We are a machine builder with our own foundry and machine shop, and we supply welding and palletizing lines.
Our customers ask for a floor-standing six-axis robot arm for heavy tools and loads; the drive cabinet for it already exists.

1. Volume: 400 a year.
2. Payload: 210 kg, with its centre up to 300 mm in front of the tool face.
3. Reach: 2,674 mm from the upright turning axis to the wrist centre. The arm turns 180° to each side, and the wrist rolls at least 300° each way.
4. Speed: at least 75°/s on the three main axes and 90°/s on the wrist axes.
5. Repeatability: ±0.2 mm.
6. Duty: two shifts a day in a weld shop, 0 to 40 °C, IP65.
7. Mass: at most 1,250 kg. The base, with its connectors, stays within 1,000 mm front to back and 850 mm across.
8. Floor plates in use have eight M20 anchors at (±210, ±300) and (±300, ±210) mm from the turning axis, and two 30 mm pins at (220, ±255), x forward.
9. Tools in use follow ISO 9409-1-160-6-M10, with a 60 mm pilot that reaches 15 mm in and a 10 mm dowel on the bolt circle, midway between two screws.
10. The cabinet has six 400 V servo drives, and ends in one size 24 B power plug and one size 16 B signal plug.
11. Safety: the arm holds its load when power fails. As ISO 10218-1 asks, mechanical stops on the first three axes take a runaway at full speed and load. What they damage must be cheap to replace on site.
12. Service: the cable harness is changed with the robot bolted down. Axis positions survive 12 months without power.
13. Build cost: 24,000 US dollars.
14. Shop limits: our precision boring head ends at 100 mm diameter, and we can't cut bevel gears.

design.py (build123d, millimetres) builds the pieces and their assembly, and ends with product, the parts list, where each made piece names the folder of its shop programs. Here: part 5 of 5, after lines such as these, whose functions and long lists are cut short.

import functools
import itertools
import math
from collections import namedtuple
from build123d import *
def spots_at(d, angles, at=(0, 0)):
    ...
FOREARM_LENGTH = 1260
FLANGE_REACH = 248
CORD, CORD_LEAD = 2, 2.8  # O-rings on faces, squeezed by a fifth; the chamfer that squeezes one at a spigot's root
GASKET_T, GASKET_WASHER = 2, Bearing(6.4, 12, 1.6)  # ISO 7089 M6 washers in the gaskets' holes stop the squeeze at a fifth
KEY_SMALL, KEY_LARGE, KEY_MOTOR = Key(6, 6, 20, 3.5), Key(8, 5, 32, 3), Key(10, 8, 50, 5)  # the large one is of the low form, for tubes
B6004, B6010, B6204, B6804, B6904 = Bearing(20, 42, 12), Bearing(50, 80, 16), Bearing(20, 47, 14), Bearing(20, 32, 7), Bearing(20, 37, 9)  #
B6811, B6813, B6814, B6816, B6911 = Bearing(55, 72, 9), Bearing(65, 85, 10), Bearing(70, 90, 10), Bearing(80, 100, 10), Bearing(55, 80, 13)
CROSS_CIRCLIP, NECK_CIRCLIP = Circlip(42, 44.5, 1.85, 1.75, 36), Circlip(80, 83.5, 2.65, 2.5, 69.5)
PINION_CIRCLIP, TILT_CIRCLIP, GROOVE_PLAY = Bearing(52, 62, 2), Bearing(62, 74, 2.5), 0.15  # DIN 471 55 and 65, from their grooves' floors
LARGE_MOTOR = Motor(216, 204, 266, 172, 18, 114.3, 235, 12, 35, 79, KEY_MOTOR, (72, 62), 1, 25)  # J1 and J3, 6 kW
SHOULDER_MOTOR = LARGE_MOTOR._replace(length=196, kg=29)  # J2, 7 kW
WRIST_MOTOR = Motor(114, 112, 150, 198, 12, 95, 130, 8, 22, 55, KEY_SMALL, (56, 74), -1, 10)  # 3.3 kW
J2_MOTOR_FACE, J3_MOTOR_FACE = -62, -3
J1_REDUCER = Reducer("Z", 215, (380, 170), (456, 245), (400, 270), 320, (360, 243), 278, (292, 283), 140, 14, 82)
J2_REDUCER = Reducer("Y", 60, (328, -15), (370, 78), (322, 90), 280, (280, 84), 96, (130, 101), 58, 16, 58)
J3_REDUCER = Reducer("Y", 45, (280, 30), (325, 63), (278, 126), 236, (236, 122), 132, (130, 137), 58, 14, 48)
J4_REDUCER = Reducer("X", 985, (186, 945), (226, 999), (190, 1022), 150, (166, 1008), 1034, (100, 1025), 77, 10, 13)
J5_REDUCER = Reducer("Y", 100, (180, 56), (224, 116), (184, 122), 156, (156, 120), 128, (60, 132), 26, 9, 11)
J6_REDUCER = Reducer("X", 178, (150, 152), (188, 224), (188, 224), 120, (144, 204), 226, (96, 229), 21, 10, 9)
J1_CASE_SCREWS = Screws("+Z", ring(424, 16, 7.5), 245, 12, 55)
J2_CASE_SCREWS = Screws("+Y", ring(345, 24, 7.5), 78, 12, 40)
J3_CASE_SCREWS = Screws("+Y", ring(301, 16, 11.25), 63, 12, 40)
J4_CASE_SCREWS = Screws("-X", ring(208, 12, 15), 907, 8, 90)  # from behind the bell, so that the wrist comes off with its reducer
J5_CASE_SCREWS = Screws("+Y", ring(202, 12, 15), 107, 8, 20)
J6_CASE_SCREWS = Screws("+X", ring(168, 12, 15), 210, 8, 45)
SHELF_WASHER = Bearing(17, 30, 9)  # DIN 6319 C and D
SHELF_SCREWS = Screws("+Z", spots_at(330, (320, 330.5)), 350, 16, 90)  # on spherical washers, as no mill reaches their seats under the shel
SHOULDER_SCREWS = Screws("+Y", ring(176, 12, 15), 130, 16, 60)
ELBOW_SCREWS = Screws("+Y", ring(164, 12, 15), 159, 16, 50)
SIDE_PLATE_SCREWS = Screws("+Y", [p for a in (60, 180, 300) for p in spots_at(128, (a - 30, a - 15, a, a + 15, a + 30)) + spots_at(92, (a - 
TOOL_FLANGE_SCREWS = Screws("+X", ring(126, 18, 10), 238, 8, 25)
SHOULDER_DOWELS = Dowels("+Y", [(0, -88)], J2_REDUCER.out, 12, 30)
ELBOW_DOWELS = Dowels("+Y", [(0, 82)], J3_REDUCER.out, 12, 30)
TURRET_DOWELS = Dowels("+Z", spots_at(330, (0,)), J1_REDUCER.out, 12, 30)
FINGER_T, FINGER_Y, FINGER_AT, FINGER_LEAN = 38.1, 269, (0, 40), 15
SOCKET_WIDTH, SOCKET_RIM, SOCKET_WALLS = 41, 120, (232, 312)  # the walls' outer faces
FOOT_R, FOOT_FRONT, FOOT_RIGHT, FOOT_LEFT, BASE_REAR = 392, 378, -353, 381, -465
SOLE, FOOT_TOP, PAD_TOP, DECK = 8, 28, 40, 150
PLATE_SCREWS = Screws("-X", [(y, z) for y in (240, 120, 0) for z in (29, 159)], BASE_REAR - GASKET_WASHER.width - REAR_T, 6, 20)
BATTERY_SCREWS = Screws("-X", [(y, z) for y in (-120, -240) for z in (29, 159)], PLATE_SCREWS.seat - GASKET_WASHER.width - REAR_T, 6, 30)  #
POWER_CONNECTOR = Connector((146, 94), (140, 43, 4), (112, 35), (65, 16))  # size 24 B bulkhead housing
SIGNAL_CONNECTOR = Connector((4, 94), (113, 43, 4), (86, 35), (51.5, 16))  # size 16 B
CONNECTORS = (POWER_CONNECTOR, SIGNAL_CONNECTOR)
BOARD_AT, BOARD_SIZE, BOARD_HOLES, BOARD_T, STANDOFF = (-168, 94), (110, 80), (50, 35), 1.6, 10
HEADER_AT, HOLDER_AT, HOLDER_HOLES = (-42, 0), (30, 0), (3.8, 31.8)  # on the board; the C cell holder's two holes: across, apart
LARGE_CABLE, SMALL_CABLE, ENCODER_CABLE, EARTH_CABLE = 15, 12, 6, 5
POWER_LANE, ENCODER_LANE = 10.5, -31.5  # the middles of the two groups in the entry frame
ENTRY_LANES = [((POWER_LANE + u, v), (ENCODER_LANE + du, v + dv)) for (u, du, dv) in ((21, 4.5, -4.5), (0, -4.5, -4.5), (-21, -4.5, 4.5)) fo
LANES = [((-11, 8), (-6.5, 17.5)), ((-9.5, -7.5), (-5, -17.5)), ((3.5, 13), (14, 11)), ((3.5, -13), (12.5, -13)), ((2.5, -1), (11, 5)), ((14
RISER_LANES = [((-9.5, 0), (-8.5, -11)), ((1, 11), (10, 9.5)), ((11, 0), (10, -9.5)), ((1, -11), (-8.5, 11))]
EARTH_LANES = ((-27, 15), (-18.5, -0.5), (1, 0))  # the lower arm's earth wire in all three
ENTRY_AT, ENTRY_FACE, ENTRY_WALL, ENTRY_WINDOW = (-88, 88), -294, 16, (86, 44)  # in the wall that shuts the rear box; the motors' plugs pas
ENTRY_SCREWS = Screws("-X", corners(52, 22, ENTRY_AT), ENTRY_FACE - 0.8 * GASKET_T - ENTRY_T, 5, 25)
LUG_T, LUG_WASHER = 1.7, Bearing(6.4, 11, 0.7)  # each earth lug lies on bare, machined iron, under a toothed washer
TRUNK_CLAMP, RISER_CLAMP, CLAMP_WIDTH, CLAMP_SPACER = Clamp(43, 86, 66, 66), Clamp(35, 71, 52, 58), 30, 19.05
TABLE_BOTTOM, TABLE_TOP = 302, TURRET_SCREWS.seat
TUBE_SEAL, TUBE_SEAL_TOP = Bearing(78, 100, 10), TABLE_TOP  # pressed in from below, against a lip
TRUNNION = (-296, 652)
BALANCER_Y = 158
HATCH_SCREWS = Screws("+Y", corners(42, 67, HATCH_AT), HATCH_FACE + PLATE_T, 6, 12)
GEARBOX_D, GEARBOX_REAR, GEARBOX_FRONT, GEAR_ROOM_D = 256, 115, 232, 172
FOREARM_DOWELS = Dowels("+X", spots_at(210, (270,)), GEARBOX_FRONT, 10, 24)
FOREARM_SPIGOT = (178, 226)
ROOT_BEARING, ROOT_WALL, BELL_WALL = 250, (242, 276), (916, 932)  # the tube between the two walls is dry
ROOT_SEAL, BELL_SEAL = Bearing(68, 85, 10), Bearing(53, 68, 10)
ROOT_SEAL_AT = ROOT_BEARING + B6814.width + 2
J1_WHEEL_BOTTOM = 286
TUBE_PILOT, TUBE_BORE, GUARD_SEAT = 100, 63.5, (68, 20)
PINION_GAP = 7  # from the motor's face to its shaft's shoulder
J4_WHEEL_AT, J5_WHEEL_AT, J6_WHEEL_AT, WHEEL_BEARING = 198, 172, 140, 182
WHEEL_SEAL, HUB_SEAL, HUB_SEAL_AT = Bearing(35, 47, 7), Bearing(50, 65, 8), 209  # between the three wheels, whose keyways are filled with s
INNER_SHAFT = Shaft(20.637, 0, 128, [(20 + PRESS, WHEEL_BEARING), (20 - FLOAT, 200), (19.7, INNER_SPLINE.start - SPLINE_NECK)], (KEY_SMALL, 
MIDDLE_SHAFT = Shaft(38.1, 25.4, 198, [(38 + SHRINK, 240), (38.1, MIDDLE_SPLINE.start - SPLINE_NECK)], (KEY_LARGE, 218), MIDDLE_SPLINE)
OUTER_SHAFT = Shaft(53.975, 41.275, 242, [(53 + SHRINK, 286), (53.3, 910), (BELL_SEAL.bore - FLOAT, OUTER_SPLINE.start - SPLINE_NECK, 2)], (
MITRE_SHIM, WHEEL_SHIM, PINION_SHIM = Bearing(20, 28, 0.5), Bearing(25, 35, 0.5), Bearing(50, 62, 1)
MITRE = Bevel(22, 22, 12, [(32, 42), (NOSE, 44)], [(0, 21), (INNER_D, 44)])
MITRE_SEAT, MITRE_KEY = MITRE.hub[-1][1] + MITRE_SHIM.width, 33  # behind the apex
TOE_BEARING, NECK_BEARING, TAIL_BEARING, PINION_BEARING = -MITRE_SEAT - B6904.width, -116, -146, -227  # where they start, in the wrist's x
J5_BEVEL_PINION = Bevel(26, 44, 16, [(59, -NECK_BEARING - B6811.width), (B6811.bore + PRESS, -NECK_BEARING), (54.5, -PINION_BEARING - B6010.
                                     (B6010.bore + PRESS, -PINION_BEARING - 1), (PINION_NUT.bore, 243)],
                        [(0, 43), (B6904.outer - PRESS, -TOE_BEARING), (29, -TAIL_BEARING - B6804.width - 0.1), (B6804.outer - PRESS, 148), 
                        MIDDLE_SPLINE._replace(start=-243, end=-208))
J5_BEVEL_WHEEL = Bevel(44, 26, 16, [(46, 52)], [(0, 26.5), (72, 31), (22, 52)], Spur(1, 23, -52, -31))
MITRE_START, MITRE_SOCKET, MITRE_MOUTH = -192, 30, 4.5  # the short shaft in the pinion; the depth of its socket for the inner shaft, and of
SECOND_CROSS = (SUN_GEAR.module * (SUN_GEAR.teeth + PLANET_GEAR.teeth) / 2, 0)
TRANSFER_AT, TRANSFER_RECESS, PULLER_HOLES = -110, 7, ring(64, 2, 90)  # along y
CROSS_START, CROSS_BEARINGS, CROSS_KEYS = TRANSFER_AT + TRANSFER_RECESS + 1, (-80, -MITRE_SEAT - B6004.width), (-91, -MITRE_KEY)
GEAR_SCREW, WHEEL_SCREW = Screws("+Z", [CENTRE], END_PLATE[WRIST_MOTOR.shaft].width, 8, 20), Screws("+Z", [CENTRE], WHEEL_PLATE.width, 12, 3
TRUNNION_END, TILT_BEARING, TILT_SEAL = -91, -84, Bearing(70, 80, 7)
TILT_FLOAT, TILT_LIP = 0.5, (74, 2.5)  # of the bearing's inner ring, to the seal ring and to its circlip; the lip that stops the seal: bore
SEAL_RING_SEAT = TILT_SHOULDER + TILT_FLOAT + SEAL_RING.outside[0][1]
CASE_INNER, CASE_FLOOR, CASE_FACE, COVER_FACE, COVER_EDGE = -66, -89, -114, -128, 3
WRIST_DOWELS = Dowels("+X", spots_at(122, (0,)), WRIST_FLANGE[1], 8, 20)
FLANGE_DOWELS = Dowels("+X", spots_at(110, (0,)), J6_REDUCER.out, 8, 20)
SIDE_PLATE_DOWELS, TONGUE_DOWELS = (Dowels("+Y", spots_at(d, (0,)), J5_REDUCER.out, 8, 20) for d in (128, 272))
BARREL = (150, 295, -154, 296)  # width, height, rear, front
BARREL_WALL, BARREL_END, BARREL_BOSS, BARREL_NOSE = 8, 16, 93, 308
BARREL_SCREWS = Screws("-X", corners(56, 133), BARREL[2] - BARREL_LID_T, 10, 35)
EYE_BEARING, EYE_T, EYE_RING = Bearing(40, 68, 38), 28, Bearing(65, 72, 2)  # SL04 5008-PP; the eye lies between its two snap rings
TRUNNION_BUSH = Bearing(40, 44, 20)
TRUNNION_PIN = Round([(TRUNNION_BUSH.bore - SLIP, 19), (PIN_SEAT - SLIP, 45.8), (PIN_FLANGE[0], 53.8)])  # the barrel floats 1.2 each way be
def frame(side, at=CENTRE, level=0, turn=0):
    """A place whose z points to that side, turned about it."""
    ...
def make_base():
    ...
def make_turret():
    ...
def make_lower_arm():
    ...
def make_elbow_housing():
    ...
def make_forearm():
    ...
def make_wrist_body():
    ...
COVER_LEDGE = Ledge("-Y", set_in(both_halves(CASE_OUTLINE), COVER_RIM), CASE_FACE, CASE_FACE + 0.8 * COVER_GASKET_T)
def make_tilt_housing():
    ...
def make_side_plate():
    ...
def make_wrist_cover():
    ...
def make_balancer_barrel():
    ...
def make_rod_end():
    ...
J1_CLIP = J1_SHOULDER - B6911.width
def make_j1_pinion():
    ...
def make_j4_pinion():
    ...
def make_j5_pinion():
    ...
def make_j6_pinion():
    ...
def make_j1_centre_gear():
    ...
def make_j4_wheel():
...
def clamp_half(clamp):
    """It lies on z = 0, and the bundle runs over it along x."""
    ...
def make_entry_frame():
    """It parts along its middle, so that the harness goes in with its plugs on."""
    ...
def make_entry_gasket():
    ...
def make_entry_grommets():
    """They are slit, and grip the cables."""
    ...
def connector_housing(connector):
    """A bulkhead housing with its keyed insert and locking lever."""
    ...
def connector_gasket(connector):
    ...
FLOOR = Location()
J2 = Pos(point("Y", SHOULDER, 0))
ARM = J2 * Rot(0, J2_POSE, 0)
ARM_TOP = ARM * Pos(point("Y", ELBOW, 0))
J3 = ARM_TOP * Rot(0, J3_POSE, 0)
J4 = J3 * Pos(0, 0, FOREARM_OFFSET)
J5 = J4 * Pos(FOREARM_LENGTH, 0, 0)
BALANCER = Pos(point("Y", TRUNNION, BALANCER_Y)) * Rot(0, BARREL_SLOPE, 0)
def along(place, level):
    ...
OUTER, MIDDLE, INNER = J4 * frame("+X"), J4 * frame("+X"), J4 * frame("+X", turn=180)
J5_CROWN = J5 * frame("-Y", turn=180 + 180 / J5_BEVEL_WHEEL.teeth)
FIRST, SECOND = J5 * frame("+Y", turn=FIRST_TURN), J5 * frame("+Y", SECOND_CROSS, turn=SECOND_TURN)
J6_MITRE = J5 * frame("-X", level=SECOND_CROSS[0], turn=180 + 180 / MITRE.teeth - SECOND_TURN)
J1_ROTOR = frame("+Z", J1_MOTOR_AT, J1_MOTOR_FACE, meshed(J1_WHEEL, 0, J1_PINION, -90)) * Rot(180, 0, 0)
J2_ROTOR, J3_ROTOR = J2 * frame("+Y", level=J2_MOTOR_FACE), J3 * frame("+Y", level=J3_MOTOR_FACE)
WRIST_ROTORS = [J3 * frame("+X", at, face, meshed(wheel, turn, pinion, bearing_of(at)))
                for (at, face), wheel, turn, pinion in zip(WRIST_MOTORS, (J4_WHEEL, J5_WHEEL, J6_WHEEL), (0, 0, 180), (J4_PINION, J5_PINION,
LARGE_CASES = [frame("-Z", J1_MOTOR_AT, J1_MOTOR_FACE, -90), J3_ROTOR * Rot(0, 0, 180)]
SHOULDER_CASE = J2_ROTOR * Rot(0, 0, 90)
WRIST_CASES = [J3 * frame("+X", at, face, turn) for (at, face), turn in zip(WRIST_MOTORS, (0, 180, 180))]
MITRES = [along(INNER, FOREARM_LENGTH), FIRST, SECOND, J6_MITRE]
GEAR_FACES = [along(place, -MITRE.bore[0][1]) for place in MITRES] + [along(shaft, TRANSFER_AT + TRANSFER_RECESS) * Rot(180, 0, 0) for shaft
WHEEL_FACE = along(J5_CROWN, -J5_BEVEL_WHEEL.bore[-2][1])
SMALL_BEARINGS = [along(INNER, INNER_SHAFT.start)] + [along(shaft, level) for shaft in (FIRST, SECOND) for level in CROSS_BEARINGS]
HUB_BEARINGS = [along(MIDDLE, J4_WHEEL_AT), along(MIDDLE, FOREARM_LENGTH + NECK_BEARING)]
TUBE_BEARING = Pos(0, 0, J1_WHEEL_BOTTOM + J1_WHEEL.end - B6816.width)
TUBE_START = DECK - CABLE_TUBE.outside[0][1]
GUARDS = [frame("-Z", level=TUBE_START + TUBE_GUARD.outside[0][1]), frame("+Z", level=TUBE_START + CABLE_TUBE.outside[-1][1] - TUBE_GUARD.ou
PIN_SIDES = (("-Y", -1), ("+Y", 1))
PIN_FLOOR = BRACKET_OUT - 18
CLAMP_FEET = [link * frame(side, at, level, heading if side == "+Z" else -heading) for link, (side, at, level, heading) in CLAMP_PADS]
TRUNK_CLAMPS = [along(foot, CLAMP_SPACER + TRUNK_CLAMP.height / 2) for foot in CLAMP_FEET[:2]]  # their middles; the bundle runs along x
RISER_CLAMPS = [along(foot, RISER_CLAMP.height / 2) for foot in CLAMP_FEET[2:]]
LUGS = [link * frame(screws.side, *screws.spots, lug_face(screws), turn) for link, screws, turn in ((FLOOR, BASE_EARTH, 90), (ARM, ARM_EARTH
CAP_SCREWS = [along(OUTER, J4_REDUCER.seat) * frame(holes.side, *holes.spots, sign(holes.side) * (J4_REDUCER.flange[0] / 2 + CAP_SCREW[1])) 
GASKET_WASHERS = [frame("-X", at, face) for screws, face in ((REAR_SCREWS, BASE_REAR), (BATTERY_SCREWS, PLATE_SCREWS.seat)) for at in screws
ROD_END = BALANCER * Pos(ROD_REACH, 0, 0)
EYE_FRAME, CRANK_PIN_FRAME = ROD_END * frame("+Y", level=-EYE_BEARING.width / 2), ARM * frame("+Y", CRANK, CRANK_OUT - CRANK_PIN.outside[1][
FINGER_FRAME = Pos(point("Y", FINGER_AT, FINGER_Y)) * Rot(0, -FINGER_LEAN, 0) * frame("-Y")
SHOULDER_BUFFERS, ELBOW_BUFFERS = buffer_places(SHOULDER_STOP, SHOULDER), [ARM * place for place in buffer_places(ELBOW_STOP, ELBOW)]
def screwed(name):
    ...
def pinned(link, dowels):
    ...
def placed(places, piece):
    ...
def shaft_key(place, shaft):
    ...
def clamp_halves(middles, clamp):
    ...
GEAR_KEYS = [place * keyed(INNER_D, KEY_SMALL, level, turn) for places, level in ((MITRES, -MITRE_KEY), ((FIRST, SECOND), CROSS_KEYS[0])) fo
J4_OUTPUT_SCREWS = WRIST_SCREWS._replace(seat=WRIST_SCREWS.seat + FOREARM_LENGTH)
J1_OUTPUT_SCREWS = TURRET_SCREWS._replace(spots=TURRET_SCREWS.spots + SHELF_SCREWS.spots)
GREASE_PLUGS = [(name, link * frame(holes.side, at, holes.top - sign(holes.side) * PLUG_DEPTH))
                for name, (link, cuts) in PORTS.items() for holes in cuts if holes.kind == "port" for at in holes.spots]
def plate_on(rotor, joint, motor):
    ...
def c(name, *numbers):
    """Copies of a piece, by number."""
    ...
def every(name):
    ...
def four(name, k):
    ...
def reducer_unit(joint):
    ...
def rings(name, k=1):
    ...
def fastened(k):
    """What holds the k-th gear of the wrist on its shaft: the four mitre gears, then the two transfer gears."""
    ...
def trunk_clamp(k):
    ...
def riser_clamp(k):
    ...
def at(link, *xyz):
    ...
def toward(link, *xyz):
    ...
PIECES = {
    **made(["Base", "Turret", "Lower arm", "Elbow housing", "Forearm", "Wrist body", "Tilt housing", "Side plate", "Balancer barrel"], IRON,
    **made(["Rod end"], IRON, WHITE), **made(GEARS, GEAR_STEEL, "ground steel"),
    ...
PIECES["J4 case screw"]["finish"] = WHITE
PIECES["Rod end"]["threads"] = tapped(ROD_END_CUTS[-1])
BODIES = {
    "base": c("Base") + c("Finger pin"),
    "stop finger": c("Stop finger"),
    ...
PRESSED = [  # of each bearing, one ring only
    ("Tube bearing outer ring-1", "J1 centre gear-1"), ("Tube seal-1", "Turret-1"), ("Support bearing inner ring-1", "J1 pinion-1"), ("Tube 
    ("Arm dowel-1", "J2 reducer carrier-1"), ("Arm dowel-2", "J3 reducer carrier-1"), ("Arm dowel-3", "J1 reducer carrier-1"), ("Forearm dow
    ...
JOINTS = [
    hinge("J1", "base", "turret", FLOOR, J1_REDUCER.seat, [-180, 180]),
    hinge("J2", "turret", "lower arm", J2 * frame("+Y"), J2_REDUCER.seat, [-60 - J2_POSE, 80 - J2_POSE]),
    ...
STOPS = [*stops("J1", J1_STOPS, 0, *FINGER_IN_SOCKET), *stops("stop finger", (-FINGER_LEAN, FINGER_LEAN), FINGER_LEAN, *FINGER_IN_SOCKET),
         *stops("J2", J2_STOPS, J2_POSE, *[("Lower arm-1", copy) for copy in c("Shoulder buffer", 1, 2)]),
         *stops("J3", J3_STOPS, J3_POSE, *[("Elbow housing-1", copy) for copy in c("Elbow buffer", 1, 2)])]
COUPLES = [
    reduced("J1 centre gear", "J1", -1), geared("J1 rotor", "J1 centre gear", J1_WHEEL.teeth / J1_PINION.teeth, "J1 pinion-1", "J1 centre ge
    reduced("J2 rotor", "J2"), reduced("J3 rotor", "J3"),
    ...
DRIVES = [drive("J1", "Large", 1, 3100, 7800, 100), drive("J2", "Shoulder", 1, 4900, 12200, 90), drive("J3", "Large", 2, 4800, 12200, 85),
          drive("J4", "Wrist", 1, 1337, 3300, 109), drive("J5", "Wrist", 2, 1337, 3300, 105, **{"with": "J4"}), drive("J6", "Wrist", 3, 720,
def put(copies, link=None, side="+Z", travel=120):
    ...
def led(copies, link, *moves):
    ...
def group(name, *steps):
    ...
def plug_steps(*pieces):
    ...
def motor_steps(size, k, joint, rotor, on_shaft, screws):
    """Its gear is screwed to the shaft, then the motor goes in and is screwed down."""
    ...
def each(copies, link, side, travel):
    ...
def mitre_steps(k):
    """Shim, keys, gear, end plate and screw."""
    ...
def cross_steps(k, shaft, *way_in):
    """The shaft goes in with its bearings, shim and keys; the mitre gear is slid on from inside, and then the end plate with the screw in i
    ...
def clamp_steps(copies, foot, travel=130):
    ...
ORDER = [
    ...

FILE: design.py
    group("wrist", put(c("Wrist body")), *plug_steps("Wrist body"), put(c("Seal ring"), J5, "-Y", 30), *cross_steps(1, FIRST, (0, 140, 0)),
          group("bevel pinion", put(c("J5 bevel pinion")), put(rings("Hub", 2), J5, "-X", 140), put(c("Pinion shim"), J5, "-X", 40), put(rings("Pinion"), J5, "-X", 40),
                put(rings("Tail"), J5, "-X", 120), put(c("Mitre spacer"), J5, "+X", 110), put(rings("Toe"), J5, "+X", 40), put(c("Mitre shaft"), J5, "-X", 230), *mitre_steps(1)),
          put(["@bevel pinion"], J5, "-X", 240), *each(c("Neck circlip") + c("Pinion nut"), J5, "-X", 30),
          group("J4 reducer", put(reducer_unit("J4")), put(c("Wrist dowel"), J5, "+X", 20), put(c("Bell cap"), J5, "+X", 60), *[put(c("Cap set screw", k), place, "+Z", 15) for k, place in enumerate(CAP_SCREWS, 1)]),
          put(["@J4 reducer"], J5, "-X", 40), put(every("Wrist screw"), J5, "-X", 110),
          group("J5 reducer", put(reducer_unit("J5")), put(c("Wrist dowel", 2), J5, "+Y", 20), *each(c("Wheel shim") + c("J5 bevel wheel") + c("Wheel end plate") + c("Wheel screw"), J5, "-Y", 40)),
          put(["@J5 reducer"], J5, "+Y", 110), put(every("J5 case screw"), J5, "+Y", 35),
          group("tilt", put(c("Tilt housing")), put(c("Wrist dowel", 3), J5, "+Y", 20), put(c("Tilt seal"), J5, "-Y", 60), put(rings("Tilt"), J5, "-Y", 50), *cross_steps(2, SECOND, (120, 0, 0)), *plug_steps("Tilt housing"),
                group("J6 reducer", put(reducer_unit("J6")), put(c("Wrist dowel", 4), J5, "+X", 20), *mitre_steps(4)), put(["@J6 reducer"], J5, "+X", 80), put(every("J6 case screw"), J5, "+X", 60)),
          put(["@tilt"], J5, "-Y", 260), put(c("Tilt circlip"), J5, "-Y", 40), put(c("Side plate"), J5, "+Y", 30), put(every("Side plate screw") + every("Tongue screw"), J5, "+Y", 50),
          *each([copy for k, name in ((5, "First"), (6, "Second")) for copy in c(f"{name} transfer gear") + fastened(k)[:2]] + c("Cover gasket") + c("Wrist cover"), J5, "-Y", 40),
          put(every("Cover screw"), J5, "-Y", 30), put(c("Tool flange"), J5, "+X", 20), put(every("Flange screw"), J5, "+X", 40)),
    put(["@wrist"], J5, "+X", 200), *[led([copy], J4, (-100, 0, 0), (0, *spot)) for copy, spot in zip(every("J4 case screw"), J4_CASE_SCREWS.spots)],
    *[step for k, rotor in enumerate(WRIST_ROTORS, 1)
      for step in motor_steps("Wrist", k, f"J{k + 3}", rotor, c(f"J{k + 3} pinion") + c("Small end plate", k) + c("Wrist shaft screw", k), four("Wrist motor screw", k))],
    *each(c("Earth lug", 2) + c("Earth washer", 2) + c("Earth screw", 2), ARM, "+Y", 160), *clamp_steps(riser_clamp(2), CLAMP_FEET[3]), put(c("Arm hatch"), ARM, "+Y", 20), put(every("Hatch screw"), ARM, "+Y", 25),
    *clamp_steps(trunk_clamp(1), CLAMP_FEET[0], 200), put(c("Side cover"), FLOOR, "-Y", 60), put(every("Side cover screw"), FLOOR, "+Z", 20),
    group("connector plate", put(c("Connector plate")), *each([f"{name} connector{part}-1" for part in (" gasket", "") for name in ("Power", "Signal")], FLOOR, "-X", 35),
          put(every("Connector screw"), FLOOR, "-X", 35), put(c("Plate gasket"), FLOOR, "+X", 40), put(c("Gasket washer", *range(1, 11)), FLOOR, "+X", 10)),
    put(["@connector plate"], FLOOR, "-X", 60), put(every("Plate screw"), FLOOR, "-X", 25),
    group("battery cover", put(c("Battery cover")), *[put(copies, FLOOR, "+X", 15) for copies in (c("Standoff", 1, 2, 3, 4), c("Battery board"), every("Board screw"))],
          put(c("Battery gasket"), FLOOR, "+X", 40), put(c("Gasket washer", 11, 12, 13, 14), FLOOR, "+X", 10)),
    put(["@battery cover"], FLOOR, "-X", 60), put(every("Battery screw"), FLOOR, "-X", 35)]

# The harness. Each station: body, link, place and heading.
LOOP_R, LOOP_Z = 205, 62  # in the base

ENTRY = [("base", FLOOR, (x, *ENTRY_AT), (1, 0, 0)) for x in (ENTRY_SCREWS.seat - 3, ENTRY_FACE + ENTRY_WALL + 6)]
TRUNK = [("base", FLOOR, (-146, -150, 82), (1, -0.9, 0)), *[("base", TRUNK_CLAMPS[0], (x, 0, 0), (1, 0, 0)) for x in (-CLAMP_WIDTH / 2, CLAMP_WIDTH / 2)],
         *[("base", FLOOR, (*spots_at(2 * LOOP_R, [angle])[0], LOOP_Z), (*spots_at(2, [angle + 90])[0], 0)) for angle in (-40, 10, 60, 110)],
         *[("base", FLOOR, *corner) for corner in (((-166, 82, LOOP_Z), (0, -1, 0)), ((-80, 0, LOOP_Z), (1, 0, 0)), ((0, 0, TUBE_START), (0, 0, 1)))],
         ("turret", FLOOR, (0, 0, TABLE_TOP), (0, 0, 1)), ("turret", TRUNK_CLAMPS[1], (CLAMP_WIDTH / 2, 0, 0), (1, 0, 0))]
LAY = [0, 0, 180, 180, 180, 154, 128, 102, 76, 50, 25]  # how far the bundle is rolled at each station; it is laid with half a turn in its loop
RISER = [
    ("turret", FLOOR, (20, 66, 496), (0.3, 1, 0)), ("turret", RISER_CLAMPS[0], (-CLAMP_WIDTH / 2, 0, 0), (1, 0, 0)), ("turret", RISER_CLAMPS[0], (CLAMP_WIDTH / 2, 0, 0), (1, 0, 0)),
    ("turret", FLOOR, (156, 312, 490), (0.4, 0.1, 1)),
    ("lower arm", ARM, (-16, 240, 0), (0.7, -0.6, 1)), ("lower arm", ARM, (20, 196, 150), (0.1, 0, 1)), ("lower arm", ARM, (30, 232, 420), (0, 0.1, 1)),
    ("lower arm", RISER_CLAMPS[1], (0, 0, 0), (1, 0, 0)), ("lower arm", ARM, (6, 205, 1010), (-0.1, 0.1, 1)),
    ("forearm", J3, (0, 250, 90), (0, 0, 1)), ("forearm", J3, (-84, 156, 214), (-0.6, -1, 0)), *[("forearm", RISER_CLAMPS[2], (x, 0, 0), (-1, 0, 0)) for x in (CLAMP_WIDTH / 2, -CLAMP_WIDTH / 2)]]
# Each motor: its case, its body, the way to it, then the last bends of its power cable and of its encoder cable
FEEDS = [
    (LARGE_CASES[0], LARGE_MOTOR, "turret", FLOOR, TRUNK, [], [((30, -14, 640), (0, 0, 1)), ((8, -66, 692), (-0.3, -1, 0))]),
    (SHOULDER_CASE, SHOULDER_MOTOR, "turret", FLOOR, TRUNK,
     [((66, -32, 504), (1, -0.3, 0.7)), ((122, -100, 540), (0.6, -1, 0.1)), ((240, -126, 546), (1, 0.1, 0))],
     [((70, -22, 508), (0.9, -0.4, 1)), ((126, -100, 552), (0.4, -1, 0.1)), ((268, -238, 562), (0.5, -1, 0.1))]),
    (LARGE_CASES[1], LARGE_MOTOR, "forearm", J3, TRUNK + RISER,
     [((-180, -50, 146), (-1, 0.1, -0.5)), ((-230, -42, 68), (0, 0, -1)), ((-180, -44, 12), (1, 0, -0.1))], [((-112, -30, 138), (0, -0.4, -1)), ((-112, -158, 38), (0.1, -1, -0.3))]),
    (WRIST_CASES[0], WRIST_MOTOR, "forearm", J3, TRUNK + RISER,
     [((-174, -38, 194), (-1, 0, 0.5)), ((-234, 34, 240), (-0.2, 1, 0.4)), ((-206, 132, 290), (1, 0.7, 0.3))], [((-156, -18, 206), (-1, 0, 0.8)), ((-206, 34, 262), (-0.4, 1, 0.6)), ((-220, 82, 292), (0, 1, 0.3))]),
    (WRIST_CASES[1], WRIST_MOTOR, "forearm", J3, TRUNK + RISER,
     [((-158, -52, 214), (-1, -0.4, 0.7)), ((-230, -92, 264), (-0.3, -1, 0.55))], [((-140, -56, 236), (-0.8, -0.3, 1)), ((-212, -70, 284), (-0.6, -1, 0.4))]),
    (WRIST_CASES[2], WRIST_MOTOR, "forearm", J3, TRUNK + RISER,
     [((-176, -52, 174), (-1, -0.1, 0)), ((-270, -116, 176), (0, -1, 0))], [((-160, -58, 200), (-1, -0.4, 0)), ((-244, -110, 184), (0, -1, -0.2))])]
INSERT_BACK = PLATE_SCREWS.seat + 20
PLUG_ROOM = (75, 50)  # a wrist motor's power plug and encoder plug stand out so far from their sockets


def bend(centre, r, hand, *angles):
    """Places and headings along an arc in the rear box; hand: 1 to the left, -1 to the right."""
    return [(spot, spots_at(2, [angle + 90 * hand])[0]) for spot, angle in zip(spots_at(2 * r, angles, centre), angles)]


# Each cable lies in a loop in the rear box, so that the connector plate lifts 100 off the base with all contacts in.
POWER_R, ENCODER_R, POWER_TURN = 62, 24, -46
POWER_BEND = (INSERT_BACK + 38, POWER_CONNECTOR.at[0] - POWER_R)
SERVICE_LOOPS = [
    [*bend(POWER_BEND, POWER_R, -1, 90, 20, POWER_TURN), *bend(spots_at(4 * POWER_R, [POWER_TURN], POWER_BEND)[0], POWER_R, 1, 200)],
    [*bend((INSERT_BACK, SIGNAL_CONNECTOR.at[0] - ENCODER_R), ENCODER_R, -1, 0), *bend((-400, -184), ENCODER_R, 1, 180, 270, 360),
     *bend((-352, ENTRY_AT[0] + ENCODER_LANE - ENCODER_R), ENCODER_R, -1, 180, 90)]]


def waypoint(body, link, spot, heading):
    return [body, at(link, *spot), toward(link, *Vector(heading).normalized())]


def lane(stations, *places):
    """A cable's points along the harness, in which it keeps one place in the entry frame, one in the trunk and one in the riser."""
    points, side, before = [], Vector(0, 1, 0), Vector(1, 0, 0)
    for k, station in enumerate(ENTRY + stations):
        (body, spot, heading), (across, over) = waypoint(*station), places[(k >= len(ENTRY)) + (k >= len(ENTRY + TRUNK))]
        ahead = Vector(heading)
        side, before = side - (before + ahead) * side.dot(ahead) / (1 + before.dot(ahead)), ahead
        u, v, _ = Vector(across, over).rotate(Axis.Z, LAY[k] if k < len(LAY) else 0)
        points.append(waypoint(body, FLOOR, Vector(spot) + side * u + ahead.cross(side) * v, heading))
    return points


def contact(k, across, over, heading=1):
    """Behind a base connector's insert."""
    y, z = CONNECTORS[k].at
    return waypoint("base", FLOOR, (INSERT_BACK, y + across, z + over), (heading, 0, 0))


def service_loop(k, across, over):
    """From a contact of the k-th connector to the entry frame."""
    level = (CONNECTORS[k].at[1] + ENTRY_AT[1]) / 2 + over
    return [contact(k, across, min(over, 14)), *[waypoint("base", FLOOR, (x - dy * across, y + dx * across, level), (dx, dy, 0)) for (x, y), (dx, dy) in SERVICE_LOOPS[k]]]


def plug_way(body, case, motor, k):
    """Straight into a motor's k-th socket."""
    mouth, heading = Vector(motor_sockets(motor)[k]), Vector(0, 0, -motor.plug) if k == 0 or motor.plug < 0 else Vector(-1, 0, 0)
    return [waypoint(body, case, mouth - heading * room, heading) for room in (PLUG_ROOM[k], 0)[motor.plug > 0:]]


def motor_cables(entry, trunk, riser, case, motor, body, link, stations, *runs):
    sizes = (SMALL_CABLE if motor is WRIST_MOTOR else LARGE_CABLE, ENCODER_CABLE)
    places = (0.8 * (entry[0][0] - POWER_LANE), 0.8 * entry[0][1]), (entry[1][0] - ENCODER_LANE, 0.8 * entry[1][1])
    return [{"d": sizes[k], "finish": "black rubber", "through": [
        *service_loop(k, *places[k]), *lane(stations, entry[k], trunk[k], riser[k]),
        *[waypoint(body, link, *corner) for corner in runs[k]], *plug_way(body, case, motor, k)]} for k in (0, 1)]


def earth_wire(body, lug, *points):
    return {"d": EARTH_CABLE, "finish": "#c8c828 plastic", "through": [*points, waypoint(body, lug, (18, 0, 3), (-1, 0, 0))]}


# The controller stands in a cabinet of its own, with the fuses. It feeds, through the two base connectors:
#   400 V three-phase from six servo drives: 15 A, 45 A peak to J1, J2 and J3 on the 40 A contacts (4 x 4 mm2 and a pair, 15 mm torsion cable),
#   and 7 A, 20 A peak to J4, J5 and J6 on the 16 A contacts (4 x 1.5 mm2 and a pair, 12 mm torsion cable); no peak lasts a second;
#   24 V from the drives' brake outputs, 1.4 A to each large brake and 0.8 A to each small one, on the 10 A contacts and the shielded pair in each motor's cable;
#   5 V, 0.15 A and a data pair from the drives' encoder inputs to each absolute encoder (6 mm cable), which also sends the winding's temperature;
#   earth, 6 mm2, from the power connector to a lug in the base and one in the lower arm; the turret and the elbow have it from their motors' cables.
# The battery board gives each encoder 3.6 V, 0.1 mA through a diode and a resistor of its own, on a third pair in its cable; its 7.7 Ah last 17 months without power.
# The stop buttons on the cabinet and the pendant cut the drives' torque on two channels, and the brakes fall in. The arm has no fan, and works inside a fence.
CABLES = [
    *[cable for *lanes, feed in zip(ENTRY_LANES, LANES, LANES[:2] + RISER_LANES, FEEDS) for cable in motor_cables(*lanes, *feed)],
    earth_wire("base", LUGS[0], contact(0, 44, -8), *[waypoint("base", FLOOR, *corner) for corner in (
        ((-410, 206, 56), (1, 0, -0.3)), ((-378, 172, 48), (0, -1, 0)), ((-412, 104, 48), (0, -1, 0)), ((-370, 40, 48), (1, -0.6, 0)), ((-326, 14, 52), (1, -0.3, 0.3)))]),
    earth_wire("lower arm", LUGS[1], *service_loop(0, -28, 20), *lane(TRUNK + RISER[:7], *EARTH_LANES)),
    {"d": 5, "finish": "grey plastic", "through": [  # with a loop, so that the cover comes off with the board on it
        *[waypoint("base", FLOOR, *corner) for corner in (((BOARD_SCREWS.seat + 6, BOARD_AT[0] + HEADER_AT[0], BOARD_AT[1]), (1, 0, 0)), ((-440, -208, 72), (0.2, 0.1, -1)), ((-412, -190, 50), (1, 1, 0)),
                                                      ((-376, -100, 48), (0, 1, 0)), ((-420, 14, 50), (-0.4, 1, 0.1)), ((-434, 36, 72), (-0.2, 0.1, 1)))], contact(1, 32, 0, -1)]}]

if __name__ == "__main__":
    assembly = Compound(children=[
        FLOOR * make_base(),  # Base-1
        frame("+X", level=BASE_REAR - GASKET_T) * make_plate_gasket(),  # Plate gasket-1
        frame("+X", level=PLATE_SCREWS.seat - GASKET_T) * make_battery_gasket(),  # Battery gasket-1
        *placed(GASKET_WASHERS, bush(GASKET_WASHER)),  # Gasket washer
        frame("+X", level=BATTERY_SCREWS.seat) * make_battery_cover(),  # Battery cover-1
        frame("+X", level=PLATE_SCREWS.seat) * make_connector_plate(),  # Connector plate-1
        frame("-X", POWER_CONNECTOR.at, PLATE_SCREWS.seat) * connector_housing(POWER_CONNECTOR),  # Power connector-1
        frame("-X", SIGNAL_CONNECTOR.at, PLATE_SCREWS.seat) * connector_housing(SIGNAL_CONNECTOR),  # Signal connector-1
        frame("-X", POWER_CONNECTOR.at, PLATE_SCREWS.seat) * connector_gasket(POWER_CONNECTOR),  # Power connector gasket-1
        frame("-X", SIGNAL_CONNECTOR.at, PLATE_SCREWS.seat) * connector_gasket(SIGNAL_CONNECTOR),  # Signal connector gasket-1
        *placed([frame("+X", at, BATTERY_INSIDE) for at in BOARD_SPOTS], make_standoff()),  # Standoff
        frame("+X", BOARD_AT, BOARD_SCREWS.seat - BOARD_T) * make_battery_board(),  # Battery board-1
        *placed(LUGS, make_earth_lug()),  # Earth lug
        *placed([along(lug, LUG_T) for lug in LUGS], bush(LUG_WASHER)),  # Earth washer
        FLOOR * make_side_cover(),  # Side cover-1
        FLOOR * make_entry_frame(),  # Entry frame-1
        FLOOR * make_entry_gasket(),  # Entry gasket-1
        FLOOR * make_entry_grommets(),  # Entry grommets-1
        *placed(CLAMP_FEET[:2], make_clamp_spacer()),  # Clamp spacer
        *placed(clamp_halves(TRUNK_CLAMPS, TRUNK_CLAMP), clamp_half(TRUNK_CLAMP)),  # Trunk clamp half
        *placed(clamp_halves(RISER_CLAMPS, RISER_CLAMP), clamp_half(RISER_CLAMP)),  # Riser clamp half
        Pos(0, 0, TUBE_START) * make_cable_tube(),  # Cable tube-1
        *placed(GUARDS, make_tube_guard()),  # Tube guard
        Pos(0, 0, DECK - 0.4 * CORD) * o_ring(TUBE_PILOT / 2 + CORD / 2),  # Tube O-ring-1
        FLOOR * reducer_case(J1_REDUCER, J1_CASE_SCREWS),  # J1 reducer case-1
        FLOOR * reducer_seal(J1_REDUCER),  # J1 reducer O-ring-1
        FLOOR * reducer_carrier(J1_REDUCER, J1_OUTPUT_SCREWS, TURRET_DOWELS),  # J1 reducer carrier-1
        FLOOR * output_seal(J1_REDUCER),  # J1 output O-ring-1
        *placed(reducer_bearings(J1_REDUCER), reducer_bearing(J1_REDUCER)),  # J1 main bearing
        FLOOR * make_j1_input(),  # J1 reducer input-1
        Pos(0, 0, J1_WHEEL_BOTTOM) * make_j1_centre_gear(),  # J1 centre gear-1
        TUBE_BEARING * inner_ring(B6816),  # Tube bearing inner ring-1
        TUBE_BEARING * outer_ring(B6816),  # Tube bearing outer ring-1
        FLOOR * make_turret(),  # Turret-1
        Pos(0, 0, TUBE_SEAL_TOP - TUBE_SEAL.width) * lip_seal(TUBE_SEAL, True),  # Tube seal-1
        *placed([frame("-Z", at, SHELF_SCREWS.seat) for at in SHELF_SCREWS.spots], bush(SHELF_WASHER)),  # Shelf washer
        along(J1_ROTOR, PINION_GAP) * make_j1_pinion(),  # J1 pinion-1
        plate_on(J1_ROTOR, "J1", LARGE_MOTOR) * make_large_end_plate(),  # Large end plate-1
        along(J1_ROTOR, PINION_GAP + J1_CLIP) * inner_ring(B6911),  # Support bearing inner ring-1
        along(J1_ROTOR, PINION_GAP + J1_CLIP) * outer_ring(B6911),  # Support bearing outer ring-1
        along(J1_ROTOR, PINION_GAP + J1_CLIP - PINION_CIRCLIP.width) * shaft_ring(PINION_CIRCLIP),  # Support circlip-1
        *placed(LARGE_CASES, motor_case(LARGE_MOTOR)),  # Large motor case
        *placed(LARGE_CASES, motor_seal(LARGE_MOTOR)),  # Large motor O-ring
        *placed(LARGE_CASES, motor_stator(LARGE_MOTOR)),  # Large motor stator
        *placed(LARGE_CASES, motor_brake(LARGE_MOTOR)),  # Large motor brake
        *placed(LARGE_CASES, motor_encoder(LARGE_MOTOR)),  # Large motor encoder
        *placed([case * p for case in LARGE_CASES for p in motor_bearings(LARGE_MOTOR)], motor_bearing(LARGE_MOTOR)),  # Large motor bearing
        *placed([J1_ROTOR, J3_ROTOR], motor_rotor(LARGE_MOTOR)),  # Large motor rotor
        SHOULDER_CASE * motor_case(SHOULDER_MOTOR),  # Shoulder motor case-1
        SHOULDER_CASE * motor_seal(SHOULDER_MOTOR),  # Shoulder motor O-ring-1
        SHOULDER_CASE * motor_stator(SHOULDER_MOTOR),  # Shoulder motor stator-1
        SHOULDER_CASE * motor_brake(SHOULDER_MOTOR),  # Shoulder motor brake-1
        SHOULDER_CASE * motor_encoder(SHOULDER_MOTOR),  # Shoulder motor encoder-1
        *placed([SHOULDER_CASE * p for p in motor_bearings(SHOULDER_MOTOR)], motor_bearing(SHOULDER_MOTOR)),  # Shoulder motor bearing
        J2_ROTOR * motor_rotor(SHOULDER_MOTOR),  # Shoulder motor rotor-1
        J2 * reducer_case(J2_REDUCER, J2_CASE_SCREWS),  # J2 reducer case-1
        J2 * reducer_seal(J2_REDUCER),  # J2 reducer O-ring-1
        ARM * reducer_carrier(J2_REDUCER, SHOULDER_SCREWS, SHOULDER_DOWELS, False),  # J2 reducer carrier-1
        ARM * frame("+Y") * output_seal(J2_REDUCER),  # J2 output O-ring-1
        *placed([J2 * p for p in reducer_bearings(J2_REDUCER)], reducer_bearing(J2_REDUCER)),  # J2 main bearing
        J2_ROTOR * input_gear(J2_REDUCER, J2_MOTOR_FACE),  # J2 reducer input-1
        ARM * make_lower_arm(),  # Lower arm-1
        *placed([pinned(ARM, SHOULDER_DOWELS), pinned(ARM_TOP, ELBOW_DOWELS), pinned(FLOOR, TURRET_DOWELS)], dowel(SHOULDER_DOWELS)),  # Arm dowel
        ARM * frame("-Y", level=HATCH_SCREWS.seat) * make_arm_hatch(),  # Arm hatch-1
        BALANCER * make_balancer_barrel(),  # Balancer barrel-1
        BALANCER * frame("+X", level=BARREL_SCREWS.seat) * make_barrel_lid(),  # Barrel lid-1
        *placed([BALANCER * frame(side, level=k * (BARREL_BOSS - TRUNNION_BUSH.width)) for side, k in PIN_SIDES], bush(TRUNNION_BUSH)),  # Trunnion bush
        BALANCER * frame("+X", level=BARREL[2]) * make_gas_spring_body(),  # Gas spring body-1
        BALANCER * frame("+X", level=ROD_START) * make_gas_spring_rod(),  # Gas spring rod-1
        ROD_END * make_rod_end(),  # Rod end-1
        EYE_FRAME * inner_ring(EYE_BEARING),  # Eye bearing inner ring-1
        EYE_FRAME * make_eye_outer_ring(),  # Eye bearing outer ring-1
        *placed([ROD_END * frame(side, level=k * EYE_T / 2) for side, k in PIN_SIDES], shaft_ring(EYE_RING)),  # Eye ring
        *placed([frame(side, TRUNNION, BALANCER_Y + k * (PIN_FLOOR - TRUNNION_PIN.outside[1][1])) for side, k in PIN_SIDES], make_trunnion_pin()),  # Trunnion pin
        CRANK_PIN_FRAME * make_crank_pin(),  # Crank pin-1
        along(CRANK_PIN_FRAME, CRANK_PIN_END) * make_grease_nipple(),  # Grease nipple-1
        along(FINGER_FRAME, -FINGER_T / 2) * make_stop_finger(),  # Stop finger-1
        frame("+Y", FINGER_AT, SOCKET_WALLS[0]) * make_finger_pin(),  # Finger pin-1
        *placed(SHOULDER_BUFFERS, make_shoulder_buffer()),  # Shoulder buffer
        *placed(ELBOW_BUFFERS, make_elbow_buffer()),  # Elbow buffer
        J3 * make_elbow_housing(),  # Elbow housing-1
        J3 * reducer_case(J3_REDUCER, J3_CASE_SCREWS),  # J3 reducer case-1
        J3 * reducer_seal(J3_REDUCER),  # J3 reducer O-ring-1
        ARM_TOP * reducer_carrier(J3_REDUCER, ELBOW_SCREWS, ELBOW_DOWELS, False),  # J3 reducer carrier-1
        ARM_TOP * frame("+Y") * output_seal(J3_REDUCER),  # J3 output O-ring-1
        *placed([J3 * p for p in reducer_bearings(J3_REDUCER)], reducer_bearing(J3_REDUCER)),  # J3 main bearing
        J3_ROTOR * input_gear(J3_REDUCER, J3_MOTOR_FACE),  # J3 reducer input-1
        *placed(WRIST_CASES, motor_case(WRIST_MOTOR)),  # Wrist motor case
        *placed(WRIST_CASES, motor_seal(WRIST_MOTOR)),  # Wrist motor O-ring
        *placed(WRIST_CASES, motor_stator(WRIST_MOTOR)),  # Wrist motor stator
        *placed(WRIST_CASES, motor_brake(WRIST_MOTOR)),  # Wrist motor brake
        *placed(WRIST_CASES, motor_encoder(WRIST_MOTOR)),  # Wrist motor encoder
        *placed([case * p for case in WRIST_CASES for p in motor_bearings(WRIST_MOTOR)], motor_bearing(WRIST_MOTOR)),  # Wrist motor bearing
        *placed(WRIST_ROTORS, motor_rotor(WRIST_MOTOR)),  # Wrist motor rotor
        along(WRIST_ROTORS[0], PINION_GAP) * make_j4_pinion(),  # J4 pinion-1
        along(WRIST_ROTORS[1], PINION_GAP) * make_j5_pinion(),  # J5 pinion-1
        along(WRIST_ROTORS[2], PINION_GAP) * make_j6_pinion(),  # J6 pinion-1
        *placed([plate_on(rotor, f"J{k}", WRIST_MOTOR) for k, rotor in enumerate(WRIST_ROTORS, 4)] + GEAR_FACES, make_small_end_plate()),  # Small end plate
        along(OUTER, J4_WHEEL_AT) * make_j4_wheel(),  # J4 wheel-1
        along(MIDDLE, J5_WHEEL_AT) * make_j5_wheel(),  # J5 wheel-1
        along(INNER, J6_WHEEL_AT) * make_j6_wheel(),  # J6 wheel-1
        along(OUTER, OUTER_SHAFT.start) * make_outer_shaft(),  # Outer shaft-1
        along(MIDDLE, MIDDLE_SHAFT.start) * make_middle_shaft(),  # Middle shaft-1
        along(INNER, INNER_SHAFT.start) * make_inner_shaft(),  # Inner shaft-1
        *placed([shaft_key(OUTER, OUTER_SHAFT), shaft_key(MIDDLE, MIDDLE_SHAFT)], parallel_key(KEY_LARGE)),  # Large key
        *placed([*GEAR_KEYS, shaft_key(INNER, INNER_SHAFT)], parallel_key(KEY_SMALL)),  # Small key
        *placed(SMALL_BEARINGS, inner_ring(B6004)),  # Shaft bearing inner ring
        *placed(SMALL_BEARINGS, outer_ring(B6004)),  # Shaft bearing outer ring
        along(INNER, WHEEL_BEARING) * inner_ring(B6204),  # Wheel bearing inner ring-1
        along(INNER, WHEEL_BEARING) * outer_ring(B6204),  # Wheel bearing outer ring-1
        along(MIDDLE, J5_WHEEL_AT) * lip_seal(WHEEL_SEAL),  # Wheel seal-1

        *placed(HUB_BEARINGS, inner_ring(B6811)),  # Hub bearing inner ring
        *placed(HUB_BEARINGS, outer_ring(B6811)),  # Hub bearing outer ring
        along(OUTER, HUB_SEAL_AT) * lip_seal(HUB_SEAL),  # Hub seal-1
        along(OUTER, ROOT_BEARING) * inner_ring(B6814),  # Root bearing inner ring-1
        along(OUTER, ROOT_BEARING) * outer_ring(B6814),  # Root bearing outer ring-1
        J4 * make_forearm(),  # Forearm-1
        along(OUTER, ROOT_SEAL_AT) * lip_seal(ROOT_SEAL),  # Root seal-1
        J4 * frame("-X", level=BELL_WALL[1] - 1) * lip_seal(BELL_SEAL),  # Bell seal-1
        along(OUTER, GEARBOX_FRONT - 0.4 * CORD) * o_ring(FOREARM_SPIGOT[0] / 2 + CORD / 2),  # Forearm O-ring-1
        pinned(J4, FOREARM_DOWELS) * dowel(FOREARM_DOWELS),  # Forearm dowel-1
        J4 * reducer_case(J4_REDUCER, J4_CASE_SCREWS),  # J4 reducer case-1
        J4 * reducer_seal(J4_REDUCER),  # J4 reducer O-ring-1
        J4 * reducer_carrier(J4_REDUCER, J4_OUTPUT_SCREWS, WRIST_DOWELS._replace(joint=J4_REDUCER.out)),  # J4 reducer carrier-1
        J4 * frame("+X") * output_seal(J4_REDUCER),  # J4 output O-ring-1
        *placed([J4 * p for p in reducer_bearings(J4_REDUCER)], reducer_bearing(J4_REDUCER)),  # J4 main bearing
        OUTER * make_j4_input(),  # J4 reducer input-1
        along(OUTER, J4_REDUCER.seat) * make_bell_cap(),  # Bell cap-1
        *placed(CAP_SCREWS, make_cap_set_screw()),  # Cap set screw
        along(MIDDLE, FOREARM_LENGTH) * bevel_gear(J5_BEVEL_PINION),  # J5 bevel pinion-1
        along(MITRES[0], PINION_BEARING) * inner_ring(B6010),  # Pinion bearing inner ring-1
        along(MITRES[0], PINION_BEARING) * outer_ring(B6010),  # Pinion bearing outer ring-1
        along(MITRES[0], PINION_BEARING + B6010.width) * bush(PINION_SHIM),  # Pinion shim-1
        along(MITRES[0], PINION_BEARING - NECK_CIRCLIP.thickness) * circlip(NECK_CIRCLIP),  # Neck circlip-1
        J5 * frame("-X", level=PINION_BEARING) * make_pinion_nut(),  # Pinion nut-1
        along(MITRES[0], MITRE_START) * make_mitre_shaft(),  # Mitre shaft-1
        along(MITRES[0], TAIL_BEARING + B6804.width) * make_mitre_spacer(),  # Mitre spacer-1
        along(MITRES[0], TOE_BEARING) * inner_ring(B6904),  # Toe bearing inner ring-1
        along(MITRES[0], TOE_BEARING) * outer_ring(B6904),  # Toe bearing outer ring-1
        along(MITRES[0], TAIL_BEARING) * inner_ring(B6804),  # Tail bearing inner ring-1
        along(MITRES[0], TAIL_BEARING) * outer_ring(B6804),  # Tail bearing outer ring-1
        *placed(MITRES, bevel_gear(MITRE)),  # Mitre gear
        *placed([along(place, -MITRE_SEAT) for place in MITRES], bush(MITRE_SHIM)),  # Mitre shim
        J5 * make_wrist_body(),  # Wrist body-1
        J5 * frame("-Y", level=SEAL_RING_SEAT) * make_seal_ring(),  # Seal ring-1
        *placed([pinned(J5, dowels) for dowels in (WRIST_DOWELS, SIDE_PLATE_DOWELS, TONGUE_DOWELS, FLANGE_DOWELS)], dowel(WRIST_DOWELS)),  # Wrist dowel
        J5_CROWN * bevel_gear(J5_BEVEL_WHEEL),  # J5 bevel wheel-1
        along(J5_CROWN, -J5_BEVEL_WHEEL.hub[-1][1] - WHEEL_SHIM.width) * bush(WHEEL_SHIM),  # Wheel shim-1
        WHEEL_FACE * make_wheel_end_plate(),  # Wheel end plate-1
        J5 * reducer_case(J5_REDUCER, J5_CASE_SCREWS),  # J5 reducer case-1
        J5 * reducer_seal(J5_REDUCER),  # J5 reducer O-ring-1
        J5 * reducer_carrier(J5_REDUCER, SIDE_PLATE_SCREWS, SIDE_PLATE_DOWELS),  # J5 reducer carrier-1
        J5 * frame("+Y") * output_seal(J5_REDUCER),  # J5 output O-ring-1
        *placed([J5 * p for p in reducer_bearings(J5_REDUCER)], reducer_bearing(J5_REDUCER)),  # J5 main bearing
        J5_CROWN * input_shaft(J5_REDUCER, 0, J5_BEVEL_WHEEL, WHEEL_SHIM, WHEEL_SCREW),  # J5 reducer input-1
        *placed([along(shaft, CROSS_START) for shaft in (FIRST, SECOND)], make_cross_shaft()),  # Cross shaft
        *placed([along(shaft, CROSS_BEARINGS[0] - CROSS_CIRCLIP.thickness) for shaft in (FIRST, SECOND)], circlip(CROSS_CIRCLIP)),  # Circlip
        along(FIRST, TRANSFER_AT) * make_first_transfer_gear(),  # First transfer gear-1
        along(SECOND, TRANSFER_AT) * make_second_transfer_gear(),  # Second transfer gear-1
        along(FIRST, TILT_BEARING) * inner_ring(B6813),  # Tilt bearing inner ring-1
        along(FIRST, TILT_BEARING) * outer_ring(B6813),  # Tilt bearing outer ring-1
        along(FIRST, TILT_BEARING - TILT_FLOAT - TILT_CIRCLIP.width) * shaft_ring(TILT_CIRCLIP),  # Tilt circlip-1
        along(FIRST, CASE_INNER - TILT_SEAL.width) * lip_seal(TILT_SEAL, True),  # Tilt seal-1
        J5 * make_tilt_housing(),  # Tilt housing-1
        J5 * make_side_plate(),  # Side plate-1
        J5 * make_wrist_cover(),  # Wrist cover-1
        J5 * frame("-Y", level=COVER_LEDGE.floor) * make_cover_gasket(),  # Cover gasket-1
        J5 * reducer_case(J6_REDUCER, J6_CASE_SCREWS),  # J6 reducer case-1
        J5 * reducer_seal(J6_REDUCER),  # J6 reducer O-ring-1
        J5 * reducer_carrier(J6_REDUCER, TOOL_FLANGE_SCREWS, FLANGE_DOWELS),  # J6 reducer carrier-1
        *placed([J5 * p for p in reducer_bearings(J6_REDUCER)], reducer_bearing(J6_REDUCER)),  # J6 main bearing
        J6_MITRE * input_shaft(J6_REDUCER, SECOND_CROSS[0], MITRE, MITRE_SHIM, GEAR_SCREW),  # J6 reducer input-1
        J5 * frame("+X", level=J6_REDUCER.out) * make_tool_flange(),  # Tool flange-1
        *placed([place for _, place in GREASE_PLUGS], make_grease_plug()),  # Grease plug
        *screwed("Tube screw"),  # Tube screw
        *screwed("Plate screw"),  # Plate screw
        *screwed("Connector screw"),  # Connector screw
        *screwed("Board screw"),  # Board screw
        *screwed("Earth screw"),  # Earth screw
        *screwed("Battery screw"),  # Battery screw
        *screwed("Entry screw"),  # Entry screw
        *screwed("Side cover screw"),  # Side cover screw
        *screwed("Trunk clamp screw"),  # Trunk clamp screw
        *screwed("Riser clamp screw"),  # Riser clamp screw
        *screwed("Gear screw"),  # Gear screw
        *screwed("Wheel screw"),  # Wheel screw
        *screwed("Wrist screw"),  # Wrist screw
        *screwed("Spring screw"),  # Spring screw
        *screwed("Shelf screw"),  # Shelf screw
        *screwed("Buffer screw"),  # Buffer screw
        *screwed("Large shaft screw"),  # Large shaft screw
        *screwed("Wrist shaft screw"),  # Wrist shaft screw
        *screwed("J1 case screw"),  # J1 case screw
        *screwed("J2 case screw"),  # J2 case screw
        *screwed("J3 case screw"),  # J3 case screw
        *screwed("J4 case screw"),  # J4 case screw
        *screwed("J5 case screw"),  # J5 case screw
        *screwed("J6 case screw"),  # J6 case screw
        *screwed("Centre gear screw"),  # Centre gear screw
        *screwed("Turret screw"),  # Turret screw
        *screwed("Shoulder screw"),  # Shoulder screw
        *screwed("Elbow screw"),  # Elbow screw
        *screwed("Forearm screw"),  # Forearm screw
        *screwed("Hatch screw"),  # Hatch screw
        *screwed("Side plate screw"),  # Side plate screw
        *screwed("Tongue screw"),  # Tongue screw
        *screwed("Cover screw"),  # Cover screw
        *screwed("Flange screw"),  # Flange screw
        *screwed("Lid screw"),  # Lid screw
        *screwed("Pin screw"),  # Pin screw
        *screwed("Large motor screw"),  # Large motor screw
        *screwed("Wrist motor screw"),  # Wrist motor screw
    ])

    product = {
        "name": "Six-axis floor robot, 210 kg payload, 2674 mm reach", "yearly": 400, "pieces": PIECES, "bodies": BODIES,
        "joins": [[a, b, "press"] for a, b in PRESSED],
        "joints": JOINTS, "couples": COUPLES, "drives": DRIVES,
        "stops": STOPS, "followers": [{"joint": "stop finger", "between": ["Stop finger-1", "Turret-1"], "pushed": True}],
        "loops": [{"between": ["rod", "lower arm"], "at": at(ROD_END, 0, 0, 0), "axis": [0, 1, 0]}],
        "tools": [{"on": "Tool flange-1", "at": at(J5, FLANGE_REACH, 0, 0), "payload_kg": 210}], "carries": [{"on": ["Tool flange-1"], "newtons": 2060}],
        "cables": CABLES, "order": ORDER, "stands": False, "mounted": ["Base-1"],
        "show": [
            {"move": {"J1": -50, "J2": 62, "J3": 12, "J5": 52}, "seconds": 1.3}, {"move": {"J2": 20, "J3": -10, "J5": 88, "J6": 90}, "seconds": 0.9},
            {"move": {"J1": 70, "J4": 90, "J5": 60, "J6": 200}, "seconds": 1.4}, {"move": {"J2": 75, "J3": -20, "J4": 0, "J5": -45, "J6": 0}, "seconds": 1.2},
            {"move": {"J1": 0, "J2": 0, "J3": 0, "J5": 0}, "seconds": 1.2}],
        "spec": {"grams": 1110000, "ip": 65, "mates": [["Tool flange-1", "PCD 160"]]}}
